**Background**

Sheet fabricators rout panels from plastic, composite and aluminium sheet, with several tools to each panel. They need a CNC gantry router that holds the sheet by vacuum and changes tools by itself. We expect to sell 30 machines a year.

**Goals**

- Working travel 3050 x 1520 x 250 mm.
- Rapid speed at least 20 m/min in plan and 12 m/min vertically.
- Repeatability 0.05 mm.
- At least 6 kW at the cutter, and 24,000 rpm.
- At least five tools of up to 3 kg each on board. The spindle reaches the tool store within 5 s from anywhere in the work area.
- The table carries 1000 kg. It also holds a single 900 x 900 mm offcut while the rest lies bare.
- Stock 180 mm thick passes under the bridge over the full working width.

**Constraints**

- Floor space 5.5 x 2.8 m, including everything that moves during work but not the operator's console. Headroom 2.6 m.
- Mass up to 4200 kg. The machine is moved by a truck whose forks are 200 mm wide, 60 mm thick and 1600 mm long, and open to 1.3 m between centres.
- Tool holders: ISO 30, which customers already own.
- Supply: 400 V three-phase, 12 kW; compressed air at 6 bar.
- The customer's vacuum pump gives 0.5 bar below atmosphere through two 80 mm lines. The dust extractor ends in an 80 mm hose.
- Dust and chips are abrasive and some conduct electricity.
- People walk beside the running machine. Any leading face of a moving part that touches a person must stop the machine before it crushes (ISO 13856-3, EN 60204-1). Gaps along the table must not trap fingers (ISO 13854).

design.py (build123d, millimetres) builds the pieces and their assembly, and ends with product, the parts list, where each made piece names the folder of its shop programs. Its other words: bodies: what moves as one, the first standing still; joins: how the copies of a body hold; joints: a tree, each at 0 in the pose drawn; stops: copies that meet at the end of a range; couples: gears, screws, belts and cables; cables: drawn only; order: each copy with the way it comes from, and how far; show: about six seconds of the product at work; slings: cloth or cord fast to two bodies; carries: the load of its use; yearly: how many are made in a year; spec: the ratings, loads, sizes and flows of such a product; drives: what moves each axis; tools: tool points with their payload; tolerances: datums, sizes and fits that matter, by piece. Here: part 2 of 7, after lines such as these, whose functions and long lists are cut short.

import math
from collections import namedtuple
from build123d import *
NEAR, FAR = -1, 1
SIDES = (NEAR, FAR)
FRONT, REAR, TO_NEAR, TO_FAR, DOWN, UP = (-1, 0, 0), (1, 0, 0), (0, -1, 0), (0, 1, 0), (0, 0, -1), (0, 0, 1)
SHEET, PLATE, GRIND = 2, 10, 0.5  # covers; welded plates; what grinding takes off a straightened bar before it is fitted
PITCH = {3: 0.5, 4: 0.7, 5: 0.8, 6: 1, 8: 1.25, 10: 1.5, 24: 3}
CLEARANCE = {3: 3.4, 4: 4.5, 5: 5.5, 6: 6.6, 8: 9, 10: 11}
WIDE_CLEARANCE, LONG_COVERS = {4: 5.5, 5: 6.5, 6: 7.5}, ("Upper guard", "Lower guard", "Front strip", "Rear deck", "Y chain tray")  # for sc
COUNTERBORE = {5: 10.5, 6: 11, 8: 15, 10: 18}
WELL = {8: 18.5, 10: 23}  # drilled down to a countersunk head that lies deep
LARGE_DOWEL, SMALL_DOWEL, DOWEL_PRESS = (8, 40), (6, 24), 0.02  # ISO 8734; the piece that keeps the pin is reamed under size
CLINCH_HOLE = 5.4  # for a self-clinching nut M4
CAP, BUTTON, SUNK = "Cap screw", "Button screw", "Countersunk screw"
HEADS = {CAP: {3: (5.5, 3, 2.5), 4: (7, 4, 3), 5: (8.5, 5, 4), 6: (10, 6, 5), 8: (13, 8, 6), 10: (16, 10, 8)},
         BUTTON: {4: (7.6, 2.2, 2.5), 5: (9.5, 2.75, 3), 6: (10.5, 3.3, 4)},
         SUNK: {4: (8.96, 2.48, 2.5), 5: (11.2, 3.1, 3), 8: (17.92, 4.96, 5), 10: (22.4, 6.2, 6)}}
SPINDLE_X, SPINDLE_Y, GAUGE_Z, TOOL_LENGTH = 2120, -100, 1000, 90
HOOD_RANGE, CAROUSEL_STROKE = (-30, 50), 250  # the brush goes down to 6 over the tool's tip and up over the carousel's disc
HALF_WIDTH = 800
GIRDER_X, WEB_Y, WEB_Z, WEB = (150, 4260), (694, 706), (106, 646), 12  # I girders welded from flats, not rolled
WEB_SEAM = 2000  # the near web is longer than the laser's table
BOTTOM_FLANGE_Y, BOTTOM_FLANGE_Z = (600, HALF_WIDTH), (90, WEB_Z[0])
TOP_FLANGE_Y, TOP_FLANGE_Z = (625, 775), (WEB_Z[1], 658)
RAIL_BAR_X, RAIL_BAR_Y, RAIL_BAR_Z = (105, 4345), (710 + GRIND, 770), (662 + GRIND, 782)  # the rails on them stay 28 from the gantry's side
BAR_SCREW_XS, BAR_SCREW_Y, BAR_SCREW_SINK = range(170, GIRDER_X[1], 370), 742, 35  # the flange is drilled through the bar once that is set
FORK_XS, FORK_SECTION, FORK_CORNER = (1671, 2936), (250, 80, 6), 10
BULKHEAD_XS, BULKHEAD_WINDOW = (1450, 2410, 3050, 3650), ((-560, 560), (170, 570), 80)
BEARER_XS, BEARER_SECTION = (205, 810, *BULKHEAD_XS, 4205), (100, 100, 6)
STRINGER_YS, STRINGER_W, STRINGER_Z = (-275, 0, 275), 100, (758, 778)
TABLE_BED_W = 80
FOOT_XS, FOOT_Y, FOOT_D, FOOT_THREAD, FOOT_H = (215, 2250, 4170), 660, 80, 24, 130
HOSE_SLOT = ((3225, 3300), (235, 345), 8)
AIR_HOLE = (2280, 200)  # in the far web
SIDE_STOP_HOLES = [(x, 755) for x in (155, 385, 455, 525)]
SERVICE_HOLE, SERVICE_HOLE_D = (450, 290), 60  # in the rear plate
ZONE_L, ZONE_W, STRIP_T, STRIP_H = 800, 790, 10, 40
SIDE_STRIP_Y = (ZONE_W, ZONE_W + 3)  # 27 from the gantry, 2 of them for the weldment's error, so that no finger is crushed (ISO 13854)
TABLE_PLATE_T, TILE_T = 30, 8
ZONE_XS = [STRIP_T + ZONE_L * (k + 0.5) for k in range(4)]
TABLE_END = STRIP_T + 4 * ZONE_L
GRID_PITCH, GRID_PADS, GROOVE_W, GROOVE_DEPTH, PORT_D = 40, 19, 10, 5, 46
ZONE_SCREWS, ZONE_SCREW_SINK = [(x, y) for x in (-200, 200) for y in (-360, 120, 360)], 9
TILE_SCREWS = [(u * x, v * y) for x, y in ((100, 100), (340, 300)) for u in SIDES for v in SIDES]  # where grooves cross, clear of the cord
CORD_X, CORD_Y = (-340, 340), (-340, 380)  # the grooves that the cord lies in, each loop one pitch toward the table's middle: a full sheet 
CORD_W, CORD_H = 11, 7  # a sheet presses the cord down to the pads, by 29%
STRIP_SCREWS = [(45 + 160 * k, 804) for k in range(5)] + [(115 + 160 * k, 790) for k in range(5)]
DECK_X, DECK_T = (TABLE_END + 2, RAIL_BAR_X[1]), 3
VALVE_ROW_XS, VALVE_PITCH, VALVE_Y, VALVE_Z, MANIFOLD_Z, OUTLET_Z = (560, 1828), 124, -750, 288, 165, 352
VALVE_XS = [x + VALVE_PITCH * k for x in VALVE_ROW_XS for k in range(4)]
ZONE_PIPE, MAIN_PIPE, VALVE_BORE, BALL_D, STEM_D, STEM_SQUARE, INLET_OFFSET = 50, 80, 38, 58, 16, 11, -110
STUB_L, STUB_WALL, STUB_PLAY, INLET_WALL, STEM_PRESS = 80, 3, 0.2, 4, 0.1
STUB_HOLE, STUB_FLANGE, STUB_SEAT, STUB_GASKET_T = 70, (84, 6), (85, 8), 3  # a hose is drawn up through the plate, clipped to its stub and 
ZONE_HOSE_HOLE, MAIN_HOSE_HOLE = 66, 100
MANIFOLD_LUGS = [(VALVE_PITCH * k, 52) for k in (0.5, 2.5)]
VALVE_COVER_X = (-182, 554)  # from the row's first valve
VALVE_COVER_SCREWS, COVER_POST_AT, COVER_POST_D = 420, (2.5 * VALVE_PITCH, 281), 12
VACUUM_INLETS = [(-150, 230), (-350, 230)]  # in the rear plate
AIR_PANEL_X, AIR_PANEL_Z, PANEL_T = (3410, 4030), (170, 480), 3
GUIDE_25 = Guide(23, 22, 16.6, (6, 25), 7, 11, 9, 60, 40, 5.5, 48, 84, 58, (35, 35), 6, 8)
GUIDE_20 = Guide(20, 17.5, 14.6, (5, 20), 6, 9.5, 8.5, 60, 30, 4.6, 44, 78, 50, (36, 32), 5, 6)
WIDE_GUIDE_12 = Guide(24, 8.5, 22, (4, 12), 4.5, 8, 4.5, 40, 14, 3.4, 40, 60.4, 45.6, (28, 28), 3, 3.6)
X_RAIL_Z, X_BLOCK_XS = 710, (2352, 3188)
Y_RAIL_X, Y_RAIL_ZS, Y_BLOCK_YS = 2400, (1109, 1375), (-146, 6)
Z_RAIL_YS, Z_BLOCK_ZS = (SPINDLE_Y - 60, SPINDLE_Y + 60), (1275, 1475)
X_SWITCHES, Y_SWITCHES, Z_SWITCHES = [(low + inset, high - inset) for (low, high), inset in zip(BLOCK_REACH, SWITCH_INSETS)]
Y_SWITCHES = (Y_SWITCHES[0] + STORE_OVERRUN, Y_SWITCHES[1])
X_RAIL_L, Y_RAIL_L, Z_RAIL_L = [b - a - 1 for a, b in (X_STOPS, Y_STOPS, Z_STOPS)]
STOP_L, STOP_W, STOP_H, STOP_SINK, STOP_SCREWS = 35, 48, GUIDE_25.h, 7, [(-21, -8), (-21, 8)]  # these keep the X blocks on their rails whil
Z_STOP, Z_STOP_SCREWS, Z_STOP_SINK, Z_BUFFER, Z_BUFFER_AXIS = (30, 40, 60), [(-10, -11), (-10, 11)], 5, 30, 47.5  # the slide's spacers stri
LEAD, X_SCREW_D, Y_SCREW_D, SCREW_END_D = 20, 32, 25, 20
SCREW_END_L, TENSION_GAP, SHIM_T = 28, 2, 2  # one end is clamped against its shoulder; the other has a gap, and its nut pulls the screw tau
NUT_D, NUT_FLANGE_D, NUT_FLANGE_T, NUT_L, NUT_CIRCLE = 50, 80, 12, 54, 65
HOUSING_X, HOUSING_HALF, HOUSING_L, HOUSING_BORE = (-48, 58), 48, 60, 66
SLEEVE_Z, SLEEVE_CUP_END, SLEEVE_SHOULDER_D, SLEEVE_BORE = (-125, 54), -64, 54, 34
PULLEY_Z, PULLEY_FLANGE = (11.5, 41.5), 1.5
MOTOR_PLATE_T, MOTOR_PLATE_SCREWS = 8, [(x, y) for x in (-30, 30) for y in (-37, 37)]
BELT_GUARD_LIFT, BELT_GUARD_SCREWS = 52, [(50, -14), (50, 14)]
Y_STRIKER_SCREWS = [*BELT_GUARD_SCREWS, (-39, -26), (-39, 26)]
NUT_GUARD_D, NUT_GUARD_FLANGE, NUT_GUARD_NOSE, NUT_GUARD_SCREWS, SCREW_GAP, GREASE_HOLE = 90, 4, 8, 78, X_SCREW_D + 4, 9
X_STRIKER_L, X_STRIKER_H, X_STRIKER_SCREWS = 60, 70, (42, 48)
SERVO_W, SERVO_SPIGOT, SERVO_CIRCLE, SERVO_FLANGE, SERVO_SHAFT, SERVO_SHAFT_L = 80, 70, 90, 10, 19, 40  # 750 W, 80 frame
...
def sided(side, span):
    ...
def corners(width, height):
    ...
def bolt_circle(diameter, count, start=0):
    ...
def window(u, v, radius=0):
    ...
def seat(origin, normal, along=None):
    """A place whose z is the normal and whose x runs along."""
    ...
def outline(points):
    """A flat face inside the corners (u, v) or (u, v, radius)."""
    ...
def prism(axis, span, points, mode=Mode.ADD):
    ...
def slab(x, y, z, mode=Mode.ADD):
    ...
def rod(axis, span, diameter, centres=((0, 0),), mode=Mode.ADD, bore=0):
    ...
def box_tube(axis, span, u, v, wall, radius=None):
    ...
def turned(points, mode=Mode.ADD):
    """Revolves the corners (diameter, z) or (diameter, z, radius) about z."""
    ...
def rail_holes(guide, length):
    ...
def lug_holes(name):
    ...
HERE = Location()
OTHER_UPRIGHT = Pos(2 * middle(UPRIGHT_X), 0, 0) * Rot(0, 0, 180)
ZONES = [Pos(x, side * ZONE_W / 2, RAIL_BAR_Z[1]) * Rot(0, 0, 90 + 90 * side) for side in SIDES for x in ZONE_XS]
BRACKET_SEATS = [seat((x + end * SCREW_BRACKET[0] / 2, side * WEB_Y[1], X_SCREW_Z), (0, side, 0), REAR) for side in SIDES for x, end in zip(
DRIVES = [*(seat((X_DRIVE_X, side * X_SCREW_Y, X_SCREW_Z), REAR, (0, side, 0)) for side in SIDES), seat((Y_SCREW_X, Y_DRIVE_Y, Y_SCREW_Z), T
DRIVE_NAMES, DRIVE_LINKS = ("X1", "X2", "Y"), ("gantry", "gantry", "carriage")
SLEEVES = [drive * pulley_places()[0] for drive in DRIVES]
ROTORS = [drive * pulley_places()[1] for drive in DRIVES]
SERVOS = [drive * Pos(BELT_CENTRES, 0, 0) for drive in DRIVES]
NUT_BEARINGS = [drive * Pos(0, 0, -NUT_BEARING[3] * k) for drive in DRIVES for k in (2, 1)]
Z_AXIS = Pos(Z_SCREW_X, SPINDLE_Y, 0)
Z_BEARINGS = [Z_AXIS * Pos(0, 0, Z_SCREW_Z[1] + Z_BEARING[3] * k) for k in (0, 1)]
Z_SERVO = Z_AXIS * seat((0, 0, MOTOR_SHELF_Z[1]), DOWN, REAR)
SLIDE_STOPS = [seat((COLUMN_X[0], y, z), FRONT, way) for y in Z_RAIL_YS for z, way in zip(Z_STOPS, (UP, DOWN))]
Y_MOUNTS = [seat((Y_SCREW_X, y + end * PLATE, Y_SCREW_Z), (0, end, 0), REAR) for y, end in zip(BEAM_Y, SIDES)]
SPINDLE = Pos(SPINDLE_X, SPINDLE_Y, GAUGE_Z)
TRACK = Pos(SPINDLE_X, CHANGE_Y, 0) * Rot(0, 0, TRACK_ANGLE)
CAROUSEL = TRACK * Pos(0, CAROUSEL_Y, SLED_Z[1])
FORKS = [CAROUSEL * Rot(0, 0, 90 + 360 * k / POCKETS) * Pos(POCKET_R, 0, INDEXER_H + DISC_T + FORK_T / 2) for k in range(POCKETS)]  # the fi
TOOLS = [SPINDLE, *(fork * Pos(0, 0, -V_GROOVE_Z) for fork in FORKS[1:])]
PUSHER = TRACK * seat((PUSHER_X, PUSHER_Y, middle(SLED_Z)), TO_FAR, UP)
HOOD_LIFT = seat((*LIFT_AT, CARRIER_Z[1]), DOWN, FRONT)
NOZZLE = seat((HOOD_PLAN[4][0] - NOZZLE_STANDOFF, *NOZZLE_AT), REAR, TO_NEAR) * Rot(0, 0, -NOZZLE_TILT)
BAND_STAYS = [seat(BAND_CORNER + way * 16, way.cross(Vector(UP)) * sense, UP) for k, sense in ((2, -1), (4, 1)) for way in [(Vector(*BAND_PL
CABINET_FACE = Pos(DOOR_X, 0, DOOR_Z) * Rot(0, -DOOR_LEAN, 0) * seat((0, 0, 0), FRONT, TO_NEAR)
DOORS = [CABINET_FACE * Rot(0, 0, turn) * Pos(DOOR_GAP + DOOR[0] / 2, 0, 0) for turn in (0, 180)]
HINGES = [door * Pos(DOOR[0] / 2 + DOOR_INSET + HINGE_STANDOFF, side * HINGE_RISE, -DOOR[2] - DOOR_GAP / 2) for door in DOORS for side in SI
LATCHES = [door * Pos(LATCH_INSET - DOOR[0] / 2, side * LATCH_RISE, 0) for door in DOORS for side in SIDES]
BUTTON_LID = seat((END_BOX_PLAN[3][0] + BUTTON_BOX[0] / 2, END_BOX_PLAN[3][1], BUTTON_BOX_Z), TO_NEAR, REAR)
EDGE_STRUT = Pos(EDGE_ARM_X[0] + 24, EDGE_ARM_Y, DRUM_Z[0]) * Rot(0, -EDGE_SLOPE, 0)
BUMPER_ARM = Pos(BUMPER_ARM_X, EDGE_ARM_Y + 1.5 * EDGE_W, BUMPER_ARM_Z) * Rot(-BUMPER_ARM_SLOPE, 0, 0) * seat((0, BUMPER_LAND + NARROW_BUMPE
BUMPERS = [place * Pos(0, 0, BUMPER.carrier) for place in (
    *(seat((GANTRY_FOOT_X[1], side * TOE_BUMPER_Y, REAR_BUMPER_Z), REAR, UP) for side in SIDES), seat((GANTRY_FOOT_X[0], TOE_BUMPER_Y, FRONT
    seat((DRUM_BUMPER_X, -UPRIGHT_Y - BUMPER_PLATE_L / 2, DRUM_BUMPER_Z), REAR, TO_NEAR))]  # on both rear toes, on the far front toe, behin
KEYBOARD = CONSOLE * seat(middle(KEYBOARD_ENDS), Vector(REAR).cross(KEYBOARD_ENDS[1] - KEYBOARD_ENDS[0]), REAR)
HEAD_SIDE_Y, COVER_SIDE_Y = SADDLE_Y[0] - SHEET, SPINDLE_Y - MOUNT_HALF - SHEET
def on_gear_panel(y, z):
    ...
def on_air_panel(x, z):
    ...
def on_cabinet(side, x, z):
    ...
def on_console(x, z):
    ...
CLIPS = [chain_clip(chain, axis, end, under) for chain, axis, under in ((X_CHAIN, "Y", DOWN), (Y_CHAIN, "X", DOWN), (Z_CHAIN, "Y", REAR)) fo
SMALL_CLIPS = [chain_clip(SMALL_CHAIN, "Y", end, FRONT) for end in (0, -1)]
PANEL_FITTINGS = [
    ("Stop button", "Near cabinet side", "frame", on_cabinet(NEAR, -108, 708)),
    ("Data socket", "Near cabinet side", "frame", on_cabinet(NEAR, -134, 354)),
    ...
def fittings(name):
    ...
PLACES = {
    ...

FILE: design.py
    "Bracket shim": BRACKET_SEATS, "Screw bracket": [place * Pos(0, 0, SHIM_T) for place in BRACKET_SEATS],
    "X screw": [seat((X_SCREW_X[0] + X_SCREW_L / 2, side * X_SCREW_Y, X_SCREW_Z), REAR) for side in SIDES],
    "Y screw": [seat((Y_SCREW_X, BEAM_Y[1] + PLATE - Y_SCREW_L / 2, Y_SCREW_Z), TO_NEAR)], "Y screw mount": Y_MOUNTS,
    "Tension nut": [*(seat((x + end * SCREW_BRACKET[0], side * X_SCREW_Y, X_SCREW_Z), (end, 0, 0)) for side in SIDES for x, end in zip(X_SCREW_X, SIDES)),
                    *(mount * Pos(0, 0, Y_MOUNT[2]) for mount in Y_MOUNTS)],
    "X nut housing": DRIVES[:2], "Y nut housing": DRIVES[2:], "Motor plate": DRIVES, "Timing belt": DRIVES,
    "Belt guard": DRIVES[:2], "X striker": DRIVES[:2], "Y striker": DRIVES[2:],
    "Guard spacer": [drive * Pos(x, y, MOTOR_PLATE_T) for drive, spots in zip(DRIVES, (BELT_GUARD_SCREWS, BELT_GUARD_SCREWS, Y_STRIKER_SCREWS)) for x, y in spots],
    "Nut guard flange": DRIVES, "X nut guard": DRIVES[:2], "Y nut guard": DRIVES[2:], "Nut guard nose": [drive * Pos(0, 0, z) for drive, z in zip(DRIVES, (X_NOSE_Z, X_NOSE_Z, Y_NOSE_Z))],
    **dict.fromkeys(("Nut sleeve", "Nut pulley", "Sleeve key"), SLEEVES),
    "X nut": [sleeve * Pos(0, 0, SLEEVE_Z[0]) for sleeve in SLEEVES[:2]],
    "Y nut": [SLEEVES[2] * Pos(0, 0, SLEEVE_Z[0])],
    "Sleeve lock nut": [sleeve * Pos(0, 0, PULLEY_Z[1]) for sleeve in SLEEVES],
    "Nut bearing inner ring": NUT_BEARINGS, "Nut bearing outer ring": NUT_BEARINGS,
    "Servo motor": SERVOS, "Servo rotor": ROTORS, "Motor pulley": ROTORS,
    **dict.fromkeys(("Upright", "Drive cover", "Drive cover floor"), [OTHER_UPRIGHT, HERE]),
    "Upright cap": [Pos(0, 0, UPRIGHT_Z[1] + BEAM_Z[0]) * Rot(180, 0, 0), HERE],
    "Gusset": [Pos(x, 0, 0) * Rot(0, 0, turn) for turn in (180, 0) for x in (GUSSET_XS[0] + PLATE / 2, GUSSET_XS[1] + PLATE / 2)],
    "Gusset face": [Pos(middle(GUSSET_XS) + PLATE / 2, 0, 0) * Rot(0, 0, turn) for turn in (180, 0)],
    "Edge strut": [EDGE_STRUT],
    "Safety edge": [EDGE_STRUT * Pos(EDGE_STRUT_L - EDGE_L / 2 + 4, 0, EDGE_STRUT_T), seat((EDGE_POST_X[0], UPRIGHT_Y + PLATE / 2, middle(EDGE_POST_Z)), FRONT, UP)],
    **dict.fromkeys(("Bumper plate", "Safety bumper back", "Safety bumper"), BUMPERS),
    **dict.fromkeys(("Bumper arm", "Narrow safety bumper back", "Narrow safety bumper"), [BUMPER_ARM]),
    **dict.fromkeys(("Button box", "Button box lid", "Box bumper"), [BUTTON_LID]),
    "Indexer": [CAROUSEL], "Indexer flange": [CAROUSEL], "Carousel disc": [CAROUSEL * Pos(0, 0, INDEXER_H) * Rot(0, 0, 90)],
    "Tool fork": FORKS, "Tool holder": TOOLS, "Cutter": TOOLS,
    "Sled cylinder": [PUSHER], "Sled cylinder rod": [PUSHER],
    "Hood cylinder": [HOOD_LIFT], "Hood cylinder rod": [HOOD_LIFT * Pos(0, 0, HOOD_RANGE[1])],
    "Cylinder nut": [PUSHER * Pos(0, 0, PUSHER_ANGLE[2]), HOOD_LIFT * Pos(0, 0, CARRIER_Z[1] - CARRIER_Z[0])],
    "Rod nut": [place * seat((0, 0, ROD_SHOULDER + out), DOWN) for place, out in ((PUSHER, 0), (HOOD_LIFT, HOOD_RANGE[1]))],
    "Slide spacer": [Pos(0, y, 0) for y in Z_RAIL_YS],
    **dict.fromkeys(("Bearing shelf", "Bearing cap", "Motor shelf", "Z nut bracket"), [Z_AXIS]),
    "Z screw": [Z_AXIS * Pos(0, 0, Z_SCREW_Z[1])], "Z nut": [Z_AXIS * Pos(0, 0, Z_NUT_Z)],
    "Z bearing inner ring": Z_BEARINGS, "Z bearing outer ring": Z_BEARINGS,
    "Z lock nut": [Z_AXIS * Pos(0, 0, BEARING_SHELF_Z[1])], "Coupling": [Z_AXIS * Pos(0, 0, COUPLING_Z[0])],
    "Z servo motor": [Z_SERVO], "Z servo rotor": [Z_SERVO],
    "Spindle motor": [SPINDLE], "Spindle shaft": [SPINDLE],
    "Brush": [Pos(SPINDLE_X, SPINDLE_Y, HOOD_Z[0] - PANEL_T)], "Hood bellows": [Pos(SPINDLE_X, SPINDLE_Y, HOOD_Z[1])], "Dust hose": [Pos(*HOSE_AT, HOOD_Z[1])],
    "Lift rod": [Pos(*LIFT_AT, HOOD_Z[1])], "Guide rod": [Pos(*at, HOOD_Z[1]) for at in GUIDE_RODS], "Guide bush": [Pos(*at, CARRIER_Z[1]) for at in GUIDE_RODS],
    "Hose stub": [seat((*HOSE_AT, CARRIER_Z[0]), DOWN)], "Outlet stub": [seat((middle(DUCT_X), PLENUM_FOLD[1][0], PLENUM_OUTLET_Z), TO_FAR)], "Band stay": BAND_STAYS,
    "Mist swivel": [NOZZLE], "Mist nozzle": [NOZZLE],
    "Plenum end": [HERE, Pos(DUCT_X[1] - DUCT_X[0] - SHEET, 0, 0)],
    **dict.fromkeys(("Spindle fan", "Fan filter cap"), [seat((SPINDLE_COVER_X[0], *FAN_AT), FRONT, TO_NEAR)]),
    "Grommet": [*(seat((END_BOX_PLAN[3][0] - SHEET / 2, *hole), REAR) for hole in (END_BOX_CABLE_HOLE, BUTTON_CABLE_HOLE)), Pos(*DRUM_CABLE_HOLE, DRUM_Z[1] + SHEET / 2),
                Pos(*ROOF_CABLE_HOLE, HEAD_TOP - SHEET / 2), seat((SPINDLE_COVER_X[0] + SHEET / 2, *MIST_HOLE), FRONT),
                seat((HEAD_AIR_HOLE[0], HEAD_SIDE_Y + SHEET / 2, HEAD_AIR_HOLE[1]), TO_NEAR)],
    "Mains grommet": [on_cabinet(FAR, *ISOLATOR_AT) * Pos(0, 0, -SHEET / 2)],
    "Post grommet": [CONSOLE * seat((0, POST_Y[1] - STAND_T / 2, POST_CABLE_Z), TO_FAR)],
    "Chain clip": CLIPS, "Small chain clip": SMALL_CLIPS,
    "Cabinet spacer": [seat((CABINET_BACK, y, z), REAR) for y, z in CABINET_BOLTS],
    "Panel bar": [Pos(0, y, 0) for y, _ in GEAR_BOLTS[::2]],
    "Mullion": [CABINET_FACE], "Door seal": [CABINET_FACE], "Cabinet door": DOORS,
    "Door jamb": [CABINET_FACE * Pos(0, 0, -DOOR[2] - DOOR_GAP - PANEL_T / 2) * Rot(0, turn, 0) * Pos(CABINET_Y[1], 0, 0) for turn in (0, 180)],
    "Hinge frame leaf": HINGES, "Hinge pin": HINGES, "Hinge door leaf": HINGES, "Latch insert": LATCHES, "Latch cam": LATCHES,
    "Filter fan": [on_cabinet(NEAR, *GRILLE_AT)], "Outlet filter": [on_cabinet(FAR, *OUTLET_GRILLE_AT)],
    **{piece: fittings(piece) for piece, *_ in PANEL_FITTINGS},
    "Stop disc": fittings("Stop button"), "Legend plate": [Pos(0, 0, LEGEND_RISE) * place for place in fittings("White button")], "Key plate": [on_console(middle(KEY_XS), KEY_Z)],
    "Panel nut": [place * Pos(0, 0, -SHEET) * Rot(180, 0, 0) for *_, place in PANEL_FITTINGS],
    "Servo drive": [on_gear_panel(y, 520) for y in (-610, -535, -460, -385)],
    "Stepper drive": [on_gear_panel(-320, 495)], "Numerical control": [on_gear_panel(-175, 520)], "Spindle inverter": [on_gear_panel(170, 500)],
    "Braking resistor": [on_gear_panel(310, 500)], "Mains filter": [on_gear_panel(420, 500)], "Power supply": [on_gear_panel(550, 500)],
    "Isolator": [on_cabinet(FAR, *ISOLATOR_AT)], "DIN rail": [on_gear_panel(middle(DIN_Y), DIN_Z)], "Short DIN rail": [on_gear_panel(middle(SIGNAL_DIN_Y), DIN_Z)],
    "Earth lug": [on_gear_panel(*EARTH_AT), on_gear_panel(-EARTH_AT[0], EARTH_AT[1]), seat((250, WEB_Y[1], 210), TO_FAR, REAR)],
    "Earth stud": [*(door * seat((300, side * 200, -SHEET), DOWN) for door, side in zip(DOORS, SIDES)), seat((2860, SIDE_PLATE_Y[1], 720), TO_FAR)],
    **{name: [on_gear_panel(y, DIN_Z)] for name, y in zip(DIN_CASES, DIN_CASE_YS)},
    "IO board": [on_gear_panel(-175, DIN_Z) * Pos(0, 0, BOARD_LIFT)],
    "Board spacer": [on_gear_panel(-175, DIN_Z) * Pos(x, y, 0) for x, y in corners(*BOARD_HOLES)],
    "Solenoid valve": [*(on_air_panel(x, z) for x, z in ((3560, 265), (3625, 265), (3900, 385))), seat((2445, -1250, END_BOX_Z[1] + SHEET), UP, REAR)],
    "Pressure switch": [on_air_panel(3750, 250), on_air_panel(3810, 385)], "Mist oil tank": [on_air_panel(3600, 400)],
    "Air regulator": [place * Rot(0, 0, 90) for place in (on_air_panel(3975, 330), on_air_panel(3850, 275), seat((HEAD_REGULATOR_AT[0], HEAD_SIDE_Y, HEAD_REGULATOR_AT[1]), TO_NEAR, REAR))],
    "Mist valve": [seat((SPINDLE_COVER_X[0], *MIST_VALVE_AT), FRONT, TO_NEAR)],
    "Camera": [seat((2040, BAND_PLAN[0][1], 1134), TO_FAR, UP)],
    "Junction box": [seat((2555, -110, BEAM_Z[1]), UP, REAR)],
    "Home switch": [*(seat((X_SWITCHES[end], side * RAIL_BAR_Y[1], X_RAIL_Z + 36), (0, side, 0), UP) for side, end in ((NEAR, 1), (FAR, 1), (FAR, 0))),
                    *(seat((Y_RAIL_X + 7, y, BEAM_Z[0] + PAD_H), UP, REAR) for y in Y_SWITCHES), *(seat((COLUMN_X[0], Z_RAIL_YS[1] + 34, z), FRONT, TO_NEAR) for z in Z_SWITCHES)],
    **dict.fromkeys(("Console foot", "Console sole", "Console post", "Wedge face", "Console front", "Console back", "Console bezel", "Keyboard shelf", "Console handle"), [CONSOLE]),
    "Foot cheek": [CONSOLE * Pos(side * (STAND_HALF - STAND_T / 2), 0, 0) for side in SIDES],
    "Wedge cheek": [CONSOLE * Pos(side * (POST_W / 2 - 8), 0, 0) for side in SIDES],
    "Left console shell": [CONSOLE], "Right console shell": [CONSOLE],
    "Back strip": [CONSOLE * Pos(side * (DESK_HALF - SHEET - 10), 0, 0) for side in SIDES],
    "Shelf hanger": [CONSOLE * Pos(side * 125, 0, 0) for side in SIDES],
    "Handle clamp": [CONSOLE * Pos(0, 0, z) for z in HANDLE_CLAMP_ZS],
    "Touch screen": [on_console(0, SCREEN_Z) * Pos(0, 0, -SHEET)], "Keyboard": [KEYBOARD],
}


def places(name):
    return PLACES.get(name, [HERE])


# ---------------------------------------------------------------- screwed joints

Screw = namedtuple("Screw", "copy joint link kind d length place through into grip sink")
SCREWS, DOWELS, CLINCH_NUTS = [], [], []
CLINCHED = ("Head front", "Near head side", "Spindle cover", "Hood band", "Y chain tray", "End box wall", "End box panel", "End box rear lid", "Far cabinet side")  # too thin to tap


def fix(joint, link, screw, seats, through, into, grip, sink=0):
    """Lists the screws of one joint. The seats lie on the outer face; the heads sit sink below it, and the threads begin grip below it."""
    kind, d, length = screw
    name = f"{kind} M{d}x{length}" + ("" if link == "frame" else ", thread lock")  # on moving links, each gets a drop of medium-strength thread locker
    for place in seats:
        PLACES.setdefault(name, []).append(place * Pos(0, 0, -sink))
        SCREWS.append(Screw(f"{name}-{len(PLACES[name])}", joint, link, kind, d, length, PLACES[name][-1], through, into, grip - sink, sink))
        if into in CLINCHED:
            PLACES.setdefault("Clinch nut", []).append(place * seat((0, 0, -grip - SHEET), DOWN))
            CLINCH_NUTS.append((f"Clinch nut-{len(CLINCH_NUTS) + 1}", f"{into}-1", link, PLACES["Clinch nut"][-1]))


def dowel(joint, link, size, seats, through, into, grip, sink):
    """Lists the dowels of one joint, as fix does its screws. The pieces are set true, then reamed together."""
    name = f"Dowel pin {size[0]}x{size[1]}"
    for place in seats:
        PLACES.setdefault(name, []).append(place * Pos(0, 0, -sink - size[1]))
        DOWELS.append(Screw(f"{name}-{len(PLACES[name])}", joint, link, "dowel", *size, place * Pos(0, 0, -sink), through, into, grip - sink, sink))


def facing(way, points, frame=HERE):
    return [frame * seat(point, way) for point in points]


def pattern(frames, points, z, way=UP):
    return [frame * seat((x, y, z), way) for frame in frames for x, y in points]


def fix_rail(joint, link, frames, guide, length, into):
    """The holes under a rail are spotted from the rail itself."""
    fix(joint, link, (CAP, *guide.screw), pattern(frames, rail_holes(guide, length), guide.h), [], into, guide.h, guide.sink)


def fix_case(joint, link, name, into, which=slice(None)):
    fix(joint, link, (BUTTON, 4, 8), pattern(PLACES[name][which], lug_holes(name), SHEET), [], into, SHEET)


for n, (side, hand) in enumerate(zip(SIDES, ("Near", "Far"))):
    out, bar, pair = (0, side, 0), f"{hand} rail bar", slice(2 * n, 2 * n + 2)
    fix_rail(f"X rail {n + 1}", "frame", PLACES["X rail"][n:n + 1], GUIDE_25, X_RAIL_L, bar)
    fix(f"X{n + 1} stops", "frame", (CAP, 6, 25), pattern(PLACES["End stop"][pair], STOP_SCREWS, STOP_H), ["End stop"], bar, STOP_H, STOP_SINK)
    fix("rail bars", "frame", (SUNK, 10, 100), facing(UP, [(x, side * BAR_SCREW_Y, RAIL_BAR_Z[1]) for x in BAR_SCREW_XS]), [bar, "Rail bar bed"], "Top flange", RAIL_BAR_Z[1] - TOP_FLANGE_Z[1], BAR_SCREW_SINK)
    fix_case("X switches", "frame", "Home switch", bar, slice(n, 2 * n + 1))
    for bracket, web in zip(PLACES["Screw bracket"][pair], ("Near front web", "Near rear web") if side == NEAR else ("Far web", "Far web")):
        fix("screw brackets", "frame", (CAP, 8, 90), pattern([bracket], [(x, y) for x in (-30, 0, 30) for y in (-23, 23)], SCREW_BRACKET[2]), ["Screw bracket", "Bracket shim"], web, SCREW_BRACKET[2] + SHIM_T)
    for row, into, seat_z in zip(sorted({y for _, y in ZONE_SCREWS}), (bar, "Outer stringer", "Middle stringer"), (RAIL_BAR_Z[1], STRINGER_Z[1], STRINGER_Z[1])):
        fix("table", "frame", (CAP, 8, 35), pattern(ZONES[4 * n:4 * n + 4], [p for p in ZONE_SCREWS if p[1] == row], TABLE_PLATE_T), ["Table plate", "Outer table bed", "Middle table bed"], into,
            TABLE_PLATE_T + RAIL_BAR_Z[1] - seat_z, ZONE_SCREW_SINK)
    fix("strips", "frame", (BUTTON, 6, 20), facing(FRONT, [(0, side * y, z) for y, z in STRIP_SCREWS]), ["Front strip"], "Table plate", STRIP_T)
    fix("strips", "frame", (SUNK, 4, 16), facing(out, [(x + dx, side * SIDE_STRIP_Y[1], 797) for x in ZONE_XS for dx in (-300, 300)]), ["Side strip"], "Table plate", SIDE_STRIP_Y[1] - ZONE_W)
    fix("deck", "frame", (BUTTON, 5, 10), facing(UP, [(x, side * 750, RAIL_BAR_Z[1] + DECK_T) for x in (3260, 3780, 4300)]), ["Rear deck"], bar, DECK_T)
    fix("X housings", "gantry", (SUNK, 8, 35), facing(out, [(X_DRIVE_X - HOUSING_L / 2 + x, side * SIDE_PLATE_Y[1], X_SCREW_Z + z) for x, z in corners(30, 72)]), [SIDE_PLATES[n]], "X nut housing", SEAT_WALL)
    fix("X strikers", "gantry", (SUNK, 8, 35), facing(out, [(X_DRIVE_X + X_STRIKER_Z - X_STRIKER_L / 2 + x, side * SIDE_PLATE_Y[1], X_SCREW_Z + z) for x, z in corners(*X_STRIKER_SCREWS)]), [SIDE_PLATES[n]], "X striker", 20)
    fix("drive covers", "gantry", (BUTTON, 5, 10), facing(out, [(x + end * 15, side * (SIDE_PLATE_Y[1] + SHEET), z) for x, end in zip(UPRIGHT_X, SIDES) for z in (695, 745)]), ["Drive cover"], SIDE_PLATES[n], SHEET)
    head_side = SADDLE_Y[n] + side * SHEET
    fix("head cover", "carriage", (BUTTON, 5, 10), facing(out, [(middle(COLUMN_X), head_side, z) for z in (1140, 1528, 1704, 1730)]), [f"{hand} head side"], "Z column", SHEET)
    fix("head front", "carriage", (BUTTON, 4, 8), facing(out, [(HEAD_FRONT + 15, head_side, z) for z in (1702, 1910)]), [f"{hand} head side"], "Head front", SHEET)
    fix("spindle cover", "slide", (BUTTON, 5, 10), facing(out, [(middle(MOUNT_X), SPINDLE_Y + side * (MOUNT_HALF + SHEET), z) for z in (1245, 1396)]), ["Spindle cover", "Spindle cover side"], "Spindle mount", SHEET)

for n, (side, level) in enumerate(zip(SIDES, ("Lower", "Upper"))):
    fix("rail pads", "gantry", (SUNK, 8, 60), facing(FRONT, [(Y_RAIL_X, y, middle(PAD_BED_ZS[n])) for y in PAD_SCREW_YS]), [f"{level} rail pad", "Rail pad bed"], "Beam", BEAM_X[0] - Y_RAIL_X, 10)
    fix(f"Y mount {n + 1}", "gantry", (CAP, 8, 20), pattern(Y_MOUNTS[n:n + 1], corners(*Y_MOUNT_SCREWS), Y_MOUNT[2]), ["Y screw mount"], ("Near beam end", "Far beam end")[n], Y_MOUNT[2])
    fix_rail(f"Y rail {n + 1}", "gantry", PLACES["Y rail"][n:n + 1], GUIDE_25, Y_RAIL_L, f"{level} rail pad")
    fix_rail(f"Z rail {n + 1}", "carriage", PLACES["Z rail"][n:n + 1], GUIDE_20, Z_RAIL_L, "Z column")
    guard_face = BEAM_Z[n] + side * SHEET
    fix("guards", "gantry", (BUTTON, 5, 10), facing((0, 0, side), [(2440, y, guard_face) for y in (-1040, -700, -240, 240, 700, 960)[1 - n:5 + n]]), [f"{level} guard"], f"{level} rail pad", SHEET)
    fix("bellows plate", "gantry", (BUTTON, 4, 8), facing((0, 0, side), [(x, GUARD_END + PLATE / 2, guard_face) for x in (2360, 2392)]), [f"{level} guard"], "Bellows plate", SHEET)
for name, drive, sleeve, servo, link in zip(DRIVE_NAMES, DRIVES, SLEEVES, SERVOS, DRIVE_LINKS):
    fix(f"{name} motor plate", link, (BUTTON, 6, 20), pattern([drive], MOTOR_PLATE_SCREWS, MOTOR_PLATE_T), [], f"{name[0]} nut housing", MOTOR_PLATE_T)  # low heads: the belt runs over two of them
    fix(f"{name} nut", f"{name} nut", (CAP, 6, 20), pattern([sleeve], bolt_circle(NUT_CIRCLE, 6), SLEEVE_Z[0] - NUT_FLANGE_T, DOWN), [], "Nut sleeve", NUT_FLANGE_T)
    fix(f"{name} servo", link, (CAP, 6, 20), pattern([servo], bolt_circle(SERVO_CIRCLE, 4, 45), -SERVO_FLANGE, DOWN), [], "Motor plate", SERVO_FLANGE)
    fix(f"{name} nut guard", link, (CAP, 5, 12), pattern([drive], corners(NUT_GUARD_SCREWS, NUT_GUARD_SCREWS), -HOUSING_L - NUT_GUARD_FLANGE, DOWN), ["Nut guard flange"], f"{name[0]} nut housing", NUT_GUARD_FLANGE)
for name, drive in zip(DRIVE_NAMES, PLACES["Belt guard"]):
    fix(f"{name} guard", "gantry", (CAP, 5, 60), pattern([drive], BELT_GUARD_SCREWS, MOTOR_PLATE_T + BELT_GUARD_LIFT + SHEET), ["Belt guard"], "Motor plate", BELT_GUARD_LIFT + SHEET)
fix("Y guard", "carriage", (CAP, 5, 70), pattern(PLACES["Y striker"], Y_STRIKER_SCREWS, MOTOR_PLATE_T + BELT_GUARD_LIFT + PLATE), ["Y striker"], "Motor plate", BELT_GUARD_LIFT + PLATE)
for x, web in zip(VALVE_ROW_XS, ("Near front web", "Near rear web")):
    for dx, dz in MANIFOLD_LUGS:
        fix("manifolds", "frame", (CAP, 6, 16), facing(TO_NEAR, [(x + dx, -WEB_Y[1] - 8, MANIFOLD_Z + dz)]), [], web if x + dx > WEB_SEAM else "Near front web", 8)
    fix("cover posts", "frame", (BUTTON, 6, 20), facing(TO_FAR, [(x + COVER_POST_AT[0], -WEB_Y[0], COVER_POST_AT[1])]), [web], "Cover post", WEB)
    for dx in about(middle(VALVE_COVER_X), VALVE_COVER_SCREWS):
        fix("valve covers", "frame", (BUTTON, 5, 10), facing(TO_NEAR, [(x + dx, -WEB_Y[1] - SHEET, 433)]), ["Valve cover"], web if x + dx > WEB_SEAM else "Near front web", SHEET)
        fix("valve covers", "frame", (BUTTON, 5, 10), facing(TO_NEAR, [(x + dx, -HALF_WIDTH - SHEET, middle(BOTTOM_FLANGE_Z))]), ["Valve cover"], "Near bottom flange", SHEET)
fix("valve covers", "frame", (BUTTON, 5, 10), pattern(PLACES["Cover post"], [(0, 0)], SHEET), ["Valve cover"], "Cover post", SHEET)
fix("tiles", "frame", (BUTTON, 4, 10), pattern(PLACES["Grid tile"], TILE_SCREWS, TILE_T - GROOVE_DEPTH), [], "Table plate", TILE_T - GROOVE_DEPTH)
fix("air panel", "frame", (BUTTON, 5, 10), pattern([on_air_panel(middle(AIR_PANEL_X), middle(AIR_PANEL_Z))], corners(590, 280), 0), ["Air panel"], "Near rear web", PANEL_T)
for name, which in (("Solenoid valve", slice(3)), ("Pressure switch", slice(2)), ("Mist oil tank", slice(1)), ("Air regulator", slice(2))):
    fix("air fittings", "frame", (BUTTON, 4, 12), pattern(PLACES[name][which], lug_holes(name), SHEET), ["Air panel"], "Near rear web", SHEET + PANEL_T)
fix("X tray", "frame", (SUNK, 4, 10), pattern(CLIPS[:1], CLIP_HOLES, CLIP_T), ["X chain tray"], "Far bottom flange", CLIP_T + SHEET)
fix("X tray", "frame", (BUTTON, 4, 8), facing(UP, [(x, X_CHAIN.across, BOTTOM_FLANGE_Z[1] + SHEET) for x in (3000, 3600, 4200)]), ["X chain tray"], "Far bottom flange", SHEET)
for clip, joint, link, into in zip(CLIPS[1:], ("X clip", "Y clip", "head clips", "head clips", "Z clip"), ("gantry", "gantry", "carriage", "carriage", "slide"),
                                   ("X chain shelf", "Y chain tray", "Y chain shelf", "Head chain plate", "Slide chain plate")):
    fix(joint, link, (SUNK, 4, 8), pattern([clip], CLIP_HOLES, CLIP_T), [], into, CLIP_T)
for clip, joint, link, into in zip(SMALL_CLIPS, ("small clip", "post clip"), ("carriage", "slide"), ("Head front", "Chain post")):
    fix(joint, link, (SUNK, 4, 8), pattern([clip], SMALL_CLIP_HOLES, CLIP_T), [], into, CLIP_T)

fix("X blocks", "gantry", (CAP, 6, 40), pattern(PLACES["X block"], corners(*GUIDE_25.holes), SIDE_PLATE_Y[1] - RAIL_BAR_Y[1]), [*SIDE_PLATES, "Gantry packer"], None, SEAT_WALL + PACKER_T)
fix("X chain shelf", "gantry", (CAP, 6, 16), facing(DOWN, [(x, middle(SIDE_PLATE_Y), CHAIN_TONGUE[1] - CHAIN_PLATE_T) for x in about(middle(CHAIN_TONGUE[0]), 40)]), ["X chain shelf"], "Far side plate", CHAIN_PLATE_T)
fix("block cover", "gantry", (BUTTON, 5, 10), facing(TO_NEAR, [(x, -SIDE_PLATE_Y[1] - SHEET, 749) for x in (2280, 2410)]), ["Block cover"], "Side plate", SHEET)
fix("edge arm", "gantry", (CAP, 6, 45), facing(TO_NEAR, [(x, EDGE_ARM_Y - EDGE_W / 2, z) for x, z in EDGE_ARM_SCREWS]), ["Edge arm"], "Shelf rib", EDGE_W)
fix("bumpers", "gantry", (BUTTON, 5, 10), pattern(BUMPERS, corners(*BUMPER_SCREWS), BUMPER.back), ["Safety bumper back"], "Bumper plate", BUMPER.back)
fix("narrow bumper", "gantry", (CAP, 6, 30), pattern([BUMPER_ARM], NARROW_BUMPER_SCREWS, -NARROW_BUMPER.carrier, DOWN), ["Bumper arm"], None, NARROW_BUMPER.carrier)
fix("bellows frame", "gantry", (BUTTON, 4, 16), facing(TO_NEAR, [(x, GUARD_END, z) for x, z in BELLOWS_FRAME_SCREWS]), ["Bellows plate"], "Bellows frame", PLATE)
fix("Y tray", "gantry", (BUTTON, 5, 10), facing(REAR, [(BEAM_X[1] + SHEET, y, 1375) for y in (-1020, -460, 100, 660)]), ["Y chain tray"], "Beam", SHEET)
fix_case("Y switch", "gantry", "Home switch", "Lower rail pad", slice(3, 5))
fix_case("junction box", "gantry", "Junction box", "Beam")
fix_case("sled valve", "gantry", "Solenoid valve", "End box rear lid", slice(3, 4))
fix_rail("Sled rail 1", "gantry", PLACES["Sled rail"], WIDE_GUIDE_12, SLED_RAIL_L, "Carousel shelf")
fix("sled", "sled", (CAP, 3, 18), pattern(PLACES["Sled block"], corners(*WIDE_GUIDE_12.holes), WIDE_GUIDE_12.top + SLED_T), ["Sled"], None, SLED_T)
fix("cylinder bracket", "gantry", (CAP, 6, 16), facing(UP, [(x, PUSHER_Y - 28, SHELF_TOP + PUSHER_ANGLE[2]) for x in about(PUSHER_X, 24)], TRACK), ["Cylinder bracket"], "Carousel shelf", PUSHER_ANGLE[2])
fix("indexer", "sled", (CAP, 6, 20), pattern([CAROUSEL], corners(INDEXER_HOLES, INDEXER_HOLES), PLATE), [], "Sled", PLATE)
fix("forks", "carousel", (CAP, 5, 16), pattern(FORKS, FORK_SCREWS, FORK_T / 2), ["Tool fork"], "Carousel disc", FORK_T, FORK_SINK)
fix("disc", "carousel", (CAP, 5, 16), pattern([CAROUSEL], bolt_circle(INDEXER_CIRCLE, 4), INDEXER_H + DISC_T), ["Carousel disc"], None, DISC_T)
fix("drum", "gantry", (BUTTON, 5, 10), [seat((DRUM_X + end * DRUM_R, y, DRUM_Z[0] + SHELF_T / 2), (end, 0, 0)) for end, y in ((-1, -1115), (-1, -1160), (1, -1030), (1, -1150))], ["Drum wall"], "Carousel shelf", SHEET)
fix("end box panel", "gantry", (BUTTON, 4, 8), facing(FRONT, [(END_BOX_PLAN[0][0], END_BOX_PLAN[0][1] - 15, z) for z in (1095, 1280)]), ["End box wall"], "End box panel", SHEET)
fix("button box", "gantry", (BUTTON, 4, 8), facing(REAR, [(3 - BUTTON_BOX[0] / 2, y, z - BUTTON_BOX[2] / 2) for y, z in corners(70, 36)], BUTTON_LID), ["Button box"], "End box wall", 3)
fix("button lid", "gantry", (BUTTON, 4, 8), pattern([BUTTON_LID], corners(*BUTTON_BOX_SCREWS), 0), ["Button box lid"], None, SHEET)

fix("Y blocks", "carriage", (CAP, 6, 25), pattern(PLACES["Y block"], corners(*GUIDE_25.holes), GUIDE_25.top + 25), ["Y saddle"], None, 25, 7)
fix("Y housing", "carriage", (CAP, 8, 30), facing(FRONT, [(SADDLE_X[0], Y_DRIVE_Y + HOUSING_L / 2 + y, Y_SCREW_Z + z) for y, z in corners(24, 76)]), ["Y saddle"], "Y nut housing", 25, 9)
fix("column", "carriage", (CAP, 10, 40), facing(FRONT, [(COLUMN_X[0], y, z) for y in (-132, -4) for z in COLUMN_SCREW_ZS]), ["Z column", "Column packer"], "Y saddle", 30, 11)
fix("Z stops", "carriage", (CAP, 8, 70), pattern(SLIDE_STOPS, Z_STOP_SCREWS, Z_STOP[2]), ["Z stop"], "Z column", Z_STOP[2], Z_STOP_SINK)
fix_case("Z switch", "carriage", "Home switch", "Z column", slice(5, 7))
fix("bearing shelf", "carriage", (CAP, 8, 35), facing(REAR, [(COLUMN_X[1], y, middle(BEARING_SHELF_Z)) for y in about(SPINDLE_Y, 66)]), ["Z column"], "Bearing shelf", 20)
fix("bearing cap", "carriage", (CAP, 5, 12), pattern([Z_AXIS], corners(42, 42), BEARING_SHELF_Z[1] + BEARING_CAP_T), ["Bearing cap"], "Bearing shelf", BEARING_CAP_T)
fix("motor shelf", "carriage", (CAP, 8, 30), facing(UP, [(middle(COLUMN_X), y, MOTOR_SHELF_Z[1]) for y in about(SPINDLE_Y, 102)]), ["Motor shelf"], "Z column", 15)
fix("Z servo", "carriage", (CAP, 6, 20), pattern([Z_SERVO], bolt_circle(SERVO_CIRCLE, 4, 45), -SERVO_FLANGE, DOWN), [], "Motor shelf", SERVO_FLANGE)
fix_case("head regulator", "carriage", "Air regulator", "Near head side", slice(2, 3))
fix("tie bar", "carriage", (BUTTON, 4, 8), facing(TO_NEAR, [(TIE_BAR_X, HEAD_SIDE_Y, z) for z in TIE_BAR_SCREW_ZS]), ["Near head side"], "Tie bar", SHEET)
fix("Z blocks", "slide", (CAP, 5, 50), pattern(PLACES["Z block"], corners(*GUIDE_20.holes), COLUMN_X[0] - SLIDE_X[0]), ["Z slide", "Slide spacer"], None, 55, 10)
fix("Z nut", "slide", (CAP, 6, 20), pattern(PLACES["Z nut"], bolt_circle(Z_NUT_CIRCLE, 4, 45), PLATE), [], "Z nut bracket", PLATE)
fix("Z nut bracket", "slide", (CAP, 6, 25), facing(FRONT, [(SLIDE_X[0], SPINDLE_Y + y, Z_NUT_Z - 25 + z) for y, z in corners(54, 28)]), ["Z slide"], "Z nut bracket", 20, 7)
fix("spindle", "slide", (CAP, 8, 35), facing(REAR, [(MOUNT_X[1], SPINDLE_Y + y, GAUGE_Z + z) for y, z in SPINDLE_SCREWS]), ["Spindle mount"], None, 40, 19)
fix("spindle mount", "slide", (CAP, 8, 55), facing(FRONT, [(MOUNT_X[0], y, z) for y in about(SPINDLE_Y, 144) for z in (1215, 1330)]), ["Spindle mount"], "Z slide", 40)
fix("hood carrier", "slide", (CAP, 6, 16), facing(DOWN, [(2196, y, CARRIER_Z[0]) for y in (SPINDLE_Y - 55, SPINDLE_Y, SPINDLE_Y + 55)]), ["Hood carrier"], "Spindle mount", 6)
fix("spindle fan", "slide", (CAP, 4, 30), pattern(PLACES["Spindle fan"], corners(FAN_HOLES, FAN_HOLES), FAN_T), [], "Spindle cover", FAN_T)
fix_case("mist valve", "slide", "Mist valve", "Spindle cover")
fix_case("camera", "slide", "Camera", "Hood band")
fix("hood floor", "hood", (BUTTON, 5, 10), facing(DOWN, [(*p, HOOD_Z[0] - PANEL_T) for p in HOOD_SCREWS]), ["Hood floor"], "Hood", PANEL_T)
fix("hood", "hood", (CAP, 6, 30), facing(DOWN, [(*p, HOOD_Z[0]) for p in (LIFT_AT, *GUIDE_RODS)]), ["Hood"], None, 30, 10)
fix("guide bushes", "slide", (CAP, 4, 12), pattern(PLACES["Guide bush"], bolt_circle(BUSH_CIRCLE, 4, 45), BUSH_FLANGE[1]), ["Guide bush"], "Hood carrier", BUSH_FLANGE[1])
for stay, heights in zip(BAND_STAYS, (BAND_SCREW_ZS, BAND_SCREW_ZS[:1])):
    fix("band", "slide", (BUTTON, 4, 8), pattern([stay], [(z, 0) for z in heights], 0), ["Hood band"], "Band stay", SHEET)

dowel("column dowels", "carriage", LARGE_DOWEL, facing(FRONT, [(COLUMN_X[0], middle(SADDLE_Y), z) for z in (1122, 1362)]), ["Z column", "Column packer"], "Y saddle", 30, 5)
dowel("bearing shelf dowels", "carriage", SMALL_DOWEL, facing(REAR, [(COLUMN_X[1], y, BEARING_SHELF_Z[0] + 8) for y in about(SPINDLE_Y, 40)]), ["Z column"], "Bearing shelf", 20, 6)
dowel("motor shelf dowels", "carriage", SMALL_DOWEL, facing(UP, [(middle(COLUMN_X), y, MOTOR_SHELF_Z[1]) for y in about(SPINDLE_Y, 44)]), ["Motor shelf"], "Z column", 15, 3)
dowel("spindle dowels", "slide", LARGE_DOWEL, facing(REAR, [(MOUNT_X[1], SPINDLE_Y + y, GAUGE_Z + z) for y, z in SPINDLE_DOWELS]), ["Spindle mount"], "Spindle motor", 40, 12)
dowel("mount dowels", "slide", LARGE_DOWEL, facing(FRONT, [(MOUNT_X[0], y, z) for y, z in zip(about(SPINDLE_Y, 144), (1195, 1312))]), ["Spindle mount"], "Z slide", 40, 15)

fix("cabinet", "frame", (CAP, 10, 65), facing(FRONT, [(CABINET_BACK - SHEET, y, z) for y, z in CABINET_BOLTS]), ["Cabinet back"], "Front plate", 52)
fix("gear panel", "frame", (CAP, 8, 16), facing(FRONT, [(GEAR_PANEL_X[0], y, z) for y, z in GEAR_BOLTS]), ["Drive panel", "Power panel"], "Panel bar", GEAR_PANEL_T)
PANEL_GEAR = ("Servo drive", "Stepper drive", "Numerical control", "Spindle inverter", "Braking resistor", "Mains filter", "Power supply")
for name in PANEL_GEAR:
    fix_case("control gear", "frame", name, "Drive panel" if PLACES[name][0].position.Y < 0 else "Power panel")
fix_case("isolator", "frame", "Isolator", "Far cabinet side")
fix("DIN rail", "frame", (BUTTON, 4, 8), pattern(PLACES["DIN rail"], [(-235, 0), (0, 0), (235, 0)], 1), ["DIN rail"], "Power panel", 1)
fix("DIN rail", "frame", (BUTTON, 4, 8), pattern(PLACES["Short DIN rail"], [(-108, 0), (108, 0)], 1), ["Short DIN rail"], "Drive panel", 1)
fix("earth", "frame", (CAP, 6, 16), pattern(PLACES["Earth lug"][:2], [(0, 0)], LUG_T), ["Drive panel", "Power panel"], "Panel bar", LUG_T + GEAR_PANEL_T)
fix("base earth", "frame", (CAP, 6, 12), pattern(PLACES["Earth lug"][2:], [(0, 0)], LUG_T), [], "Far web", LUG_T)
fix("board", "frame", (CAP, 3, 16), pattern(PLACES["IO board"], corners(*BOARD_HOLES), BOARD[2]), [], "Drive panel", BOARD[2] + BOARD_LIFT)
for n, latch in enumerate(LATCHES):
    fix(f"latch {n + 1}", f"latch {n + 1}", (BUTTON, 5, 10), pattern([latch], [(0, 0)], MULLION_DEPTH[0] - 4.2, DOWN), [], None, 4)
fix("screen", "frame", (BUTTON, 5, 10), pattern(PLACES["Touch screen"], corners(*SCREEN_HOLES), SHEET + PANEL_T), ["Console bezel", "Console front"], None, SHEET + PANEL_T)
fix("console back", "frame", (BUTTON, 5, 10), facing(TO_FAR, [(x, DESK_Y[1] + SHEET, middle(DESK_Z) + z) for x, z in corners(2 * (DESK_HALF - SHEET - 10), 400)], CONSOLE), ["Console back"], "Back strip", SHEET)
fix("handle", "frame", (CAP, 6, 16), facing(FRONT, [(DESK_HALF - SHEET, HANDLE_Y, z) for z in HANDLE_CLAMP_ZS], CONSOLE), ["Right console shell"], "Handle clamp", SHEET)
fix("keyboard", "frame", (BUTTON, 5, 10), pattern([KEYBOARD], KEYBOARD_HOLES, -KEYBOARD_T, DOWN), ["Keyboard shelf"], None, KEYBOARD_T)


def screw_holes(piece, name):
    """Drills, sinks and taps the piece for every screw and dowel that passes through or ends in one of its copies."""
    blank, cutters = piece.part, {}
    room = blank.bounding_box()
    for screw in SCREWS + DOWELS:
        if name != screw.into and name not in screw.through:
            continue
        for copy in places(name):
            at = copy.inverse() * screw.place
            reach = (screw.grip + 0.5, screw.length) if name == screw.into else (0.1, screw.grip - 0.1)
            ends = [(at * Pos(0, 0, -depth)).position for depth in reach]
            if any(max(a, b) < low or min(a, b) > high for a, b, low, high in zip(*ends, room.min, room.max)):
                continue
            if name == screw.into and name in CLINCHED:
                steps = [(CLINCH_HOLE, -screw.grip + 0.1), (CLINCH_HOLE, -screw.grip - SHEET - 0.1)]
            elif name == screw.into:
                depth = screw.length + 2 * PITCH[screw.d]
                drill_point = depth + 3 * PITCH[screw.d] + 0.3 * screw.d + 1
                depth = depth if blank.is_inside((at * Pos(0, 0, -drill_point)).position) else drill_point
                steps = [(screw.d, -screw.grip + 0.1), (screw.d, -depth)]
            elif screw.kind == "dowel":
                bore = screw.d - DOWEL_PRESS * (name == screw.through[0])
                steps = [(bore, screw.sink), (bore, -screw.grip)]
            else:
                hole, head = (WIDE_CLEARANCE if name in LONG_COVERS else CLEARANCE)[screw.d], HEADS[screw.kind][screw.d][0]
                if screw.kind == SUNK:
                    rim = [(WELL[screw.d], screw.sink), (WELL[screw.d], (WELL[screw.d] - head) / 2)] if screw.sink else [(head, 0)]
                    mouth = [*rim, (hole, (hole - head) / 2)]
                else:
                    mouth = [(COUNTERBORE[screw.d], screw.sink), (COUNTERBORE[screw.d], 0), (hole, 0)] if screw.sink else [(hole, 0)]
                steps = [*mouth, (hole, -screw.grip)]
            section = Plane.XZ * outline([(0, steps[0][1]), *((d / 2, z) for d, z in steps), (0, steps[-1][1])])
            cutters[tuple(round(v, 2) for v in at.position)] = at * Solid.revolve(section, 360, Axis.Z)
    if cutters:
        add(list(cutters.values()), mode=CUT)


def on_own_origin(piece, centred=False):
    """A piece that was drawn where it stands, with its origin moved to the corner or the middle of its box."""
    box = piece.part.bounding_box()
    origin = Vector(*(round(v, 1) for v in (box.center() if centred else box.min)))
    with BuildPart() as own:
        add(Pos(-origin) * piece.part)
    return Pos(origin) * own.part


def drilled_slab(x, y, z, name):
    with BuildPart() as plate:
        slab(x, y, z)
        screw_holes(plate, name)
    return on_own_origin(plate)


def copies(name, part):
    return [place * part for place in places(name)]


# ---------------------------------------------------------------- base

def make_fork_pocket():
    width, height, wall = FORK_SECTION
    with BuildPart() as tube:
        box_tube("Y", (-HALF_WIDTH, HALF_WIDTH), about(0, width), (BOTTOM_FLANGE_Z[0] - height, BOTTOM_FLANGE_Z[0]), wall, FORK_CORNER)
    return on_own_origin(tube)


def bottom_flange(side, name):
    with BuildPart() as flat:
        slab(GIRDER_X, sided(side, BOTTOM_FLANGE_Y), BOTTOM_FLANGE_Z)
        rod("Z", BOTTOM_FLANGE_Z, FOOT_THREAD, [(x, side * FOOT_Y) for x in FOOT_XS], CUT)
        screw_holes(flat, name)
    return on_own_origin(flat)


def make_near_bottom_flange():
    return bottom_flange(NEAR, "Near bottom flange")


def make_far_bottom_flange():
    return bottom_flange(FAR, "Far bottom flange")


def near_web(span, name):
    thickness = sided(NEAR, WEB_Y)
    with BuildPart() as web:
        slab(span, thickness, WEB_Z)
        rod("Y", thickness, ZONE_HOSE_HOLE, [(x, OUTLET_Z) for x in VALVE_XS], CUT)
        rod("Y", thickness, MAIN_HOSE_HOLE, [(x + INLET_OFFSET, MANIFOLD_Z) for x in VALVE_ROW_XS], CUT)
        prism("Y", thickness, window(*HOSE_SLOT), CUT)
        screw_holes(web, name)
    return on_own_origin(web)


def make_near_front_web():
    return near_web((GIRDER_X[0], WEB_SEAM), "Near front web")


def make_near_rear_web():
    return near_web((WEB_SEAM, GIRDER_X[1]), "Near rear web")


def make_far_web():
    with BuildPart() as web:
        slab(GIRDER_X, WEB_Y, WEB_Z)
        rod("Y", WEB_Y, 30, [AIR_HOLE], CUT)
        screw_holes(web, "Far web")
    return on_own_origin(web)


def make_top_flange():
    return drilled_slab(GIRDER_X, TOP_FLANGE_Y, TOP_FLANGE_Z, "Top flange")


def make_rail_bar_bed():
    return drilled_slab(GIRDER_X, RAIL_BAR_Y, (TOP_FLANGE_Z[1], RAIL_BAR_Z[0]), "Rail bar bed")


def make_front_plate():
    with BuildPart() as plate:
        slab(onward(GIRDER_X[0], WEB), (-WEB_Y[0], WEB_Y[0]), WEB_Z)
        screw_holes(plate, "Front plate")
    return on_own_origin(plate)


def make_rear_plate():
    thickness = onward(GIRDER_X[1], -WEB)
    with BuildPart() as plate:
        slab(thickness, (-WEB_Y[0], WEB_Y[0]), WEB_Z)
        rod("X", thickness, MAIN_PIPE + 0.2, VACUUM_INLETS, CUT)
        rod("X", thickness, SERVICE_HOLE_D, [SERVICE_HOLE], CUT)
    return on_own_origin(plate)


def make_bulkhead():
    with BuildPart() as plate:
        slab(about(0, WEB), (-WEB_Y[0], WEB_Y[0]), WEB_Z)
        prism("X", about(0, WEB), window(*BULKHEAD_WINDOW), CUT)
    return on_own_origin(plate)


def make_vacuum_inlet():
    with BuildPart() as tube:
        rod("Z", about(-WEB / 2, 120), MAIN_PIPE, bore=MAIN_PIPE - 2 * INLET_WALL)
    return tube.part


def rail_bar(side, name):
    with BuildPart() as bar:
        slab(RAIL_BAR_X, sided(side, RAIL_BAR_Y), RAIL_BAR_Z)
        if side == NEAR:  # for a side stop
            rod("Y", onward(-RAIL_BAR_Y[1], 16), 8, SIDE_STOP_HOLES, CUT)
        screw_holes(bar, name)
    return on_own_origin(bar, centred=True)


def make_near_rail_bar():
    return rail_bar(NEAR, "Near rail bar")


def make_far_rail_bar():
    return rail_bar(FAR, "Far rail bar")


def make_bearer():
    width, height, wall = BEARER_SECTION
    with BuildPart() as tube:
        box_tube("Y", (-WEB_Y[0], WEB_Y[0]), about(0, width), onward(TOP_FLANGE_Z[1], height), wall)
    return on_own_origin(tube)


def stringer(name):
    with BuildPart() as flat:
        slab(GIRDER_X, about(0, STRINGER_W), STRINGER_Z)
        screw_holes(flat, name)
    return on_own_origin(flat)


def make_outer_stringer():
    return stringer("Outer stringer")


def make_middle_stringer():
    return stringer("Middle stringer")


def table_bed(name):
    """Cast under straight edges that lie on both rail bars."""
    return drilled_slab((GIRDER_X[0], TABLE_END), about(0, TABLE_BED_W), (STRINGER_Z[1], RAIL_BAR_Z[1]), name)


def make_outer_table_bed():
    return table_bed("Outer table bed")


def make_middle_table_bed():
    return table_bed("Middle table bed")


def make_levelling_foot():
    with BuildPart() as foot:
        turned([(0, 0), (FOOT_D, 0, 3), (FOOT_D, 16, 6), (40, 26), (FOOT_THREAD, 26), (FOOT_THREAD, FOOT_H), (0, FOOT_H)])
        prism("Z", (26, 40), bolt_circle(31.2, 6))
    return foot.part


def hexagon_nut(thread, flats, height):
    over_corners = flats / math.cos(math.radians(30))
    with BuildPart() as nut:
        prism("Z", (0, height), bolt_circle(over_corners, 6))
        rod("Z", (0, height), thread, mode=CUT)
    return nut.part


def make_foot_nut():
    return hexagon_nut(FOOT_THREAD, 36, 21.5)

def make_tension_nut():
    with BuildPart() as nut:
        add(hexagon_nut(SCREW_END_D, 30, 18))
        turned([(SCREW_END_D, 18), (28.2, 18), (28.2, 22), (24, 24), (SCREW_END_D, 24)])  # collar with the nylon ring
    return nut.part


def make_cylinder_nut():
    return hexagon_nut(CYLINDER_NOSE, 24, 8)


def make_rod_nut():
    return hexagon_nut(CYLINDER_ROD, 10, 3)


def make_clinch_nut():
    with BuildPart() as nut:
        turned([(4, -0.9), (CLINCH_HOLE, -0.9), (CLINCH_HOLE, 0), (7.9, 0), (7.9, 2), (4, 2)])
    return nut.part


def make_panel_nut():
    return hexagon_nut(BUTTON_THREAD, 26, 3)


# ---------------------------------------------------------------- table and vacuum

def make_table_plate():
    with BuildPart() as plate:
        slab(about(0, ZONE_L), about(0, ZONE_W), (0, TABLE_PLATE_T))
        rod("Z", (0, TABLE_PLATE_T), STUB_HOLE, mode=CUT)
        rod("Z", onward(TABLE_PLATE_T, -STUB_SEAT[1]), STUB_SEAT[0], mode=CUT)
        screw_holes(plate, "Table plate")
    return plate.part


def make_grid_tile():
    pad, floor, field = GRID_PITCH - GROOVE_W, TILE_T - GROOVE_DEPTH, about(0, GRID_PADS * GRID_PITCH + GROOVE_W)
    with BuildPart() as tile:
        slab(about(0, ZONE_L - 1), about(0, ZONE_W - 1), (0, TILE_T))
        prism("Z", (floor, TILE_T), window(field, field, GROOVE_W / 2), CUT)
        with Locations((0, 0, floor + GROOVE_DEPTH / 2)):
            with GridLocations(GRID_PITCH, GRID_PITCH, GRID_PADS, GRID_PADS):
                Box(pad, pad, GROOVE_DEPTH)
        rod("Z", (0, TILE_T), PORT_D, mode=CUT)
        rod("Z", (0, floor), CLEARANCE[4], TILE_SCREWS, CUT)
    return tile.part


def make_zone_seal():
    height = onward(TILE_T - GROOVE_DEPTH, CORD_H)
    outside, inside = ([(low - more, high + more) for low, high in (CORD_X, CORD_Y)] for more in (CORD_W / 2, -CORD_W / 2))
    with BuildPart() as cord:
        prism("Z", height, window(*outside, CORD_W / 2))
        prism("Z", height, window(*inside), CUT)
    return cord.part


def stub_flange_height():
    return onward(-STUB_SEAT[1], STUB_FLANGE[1])
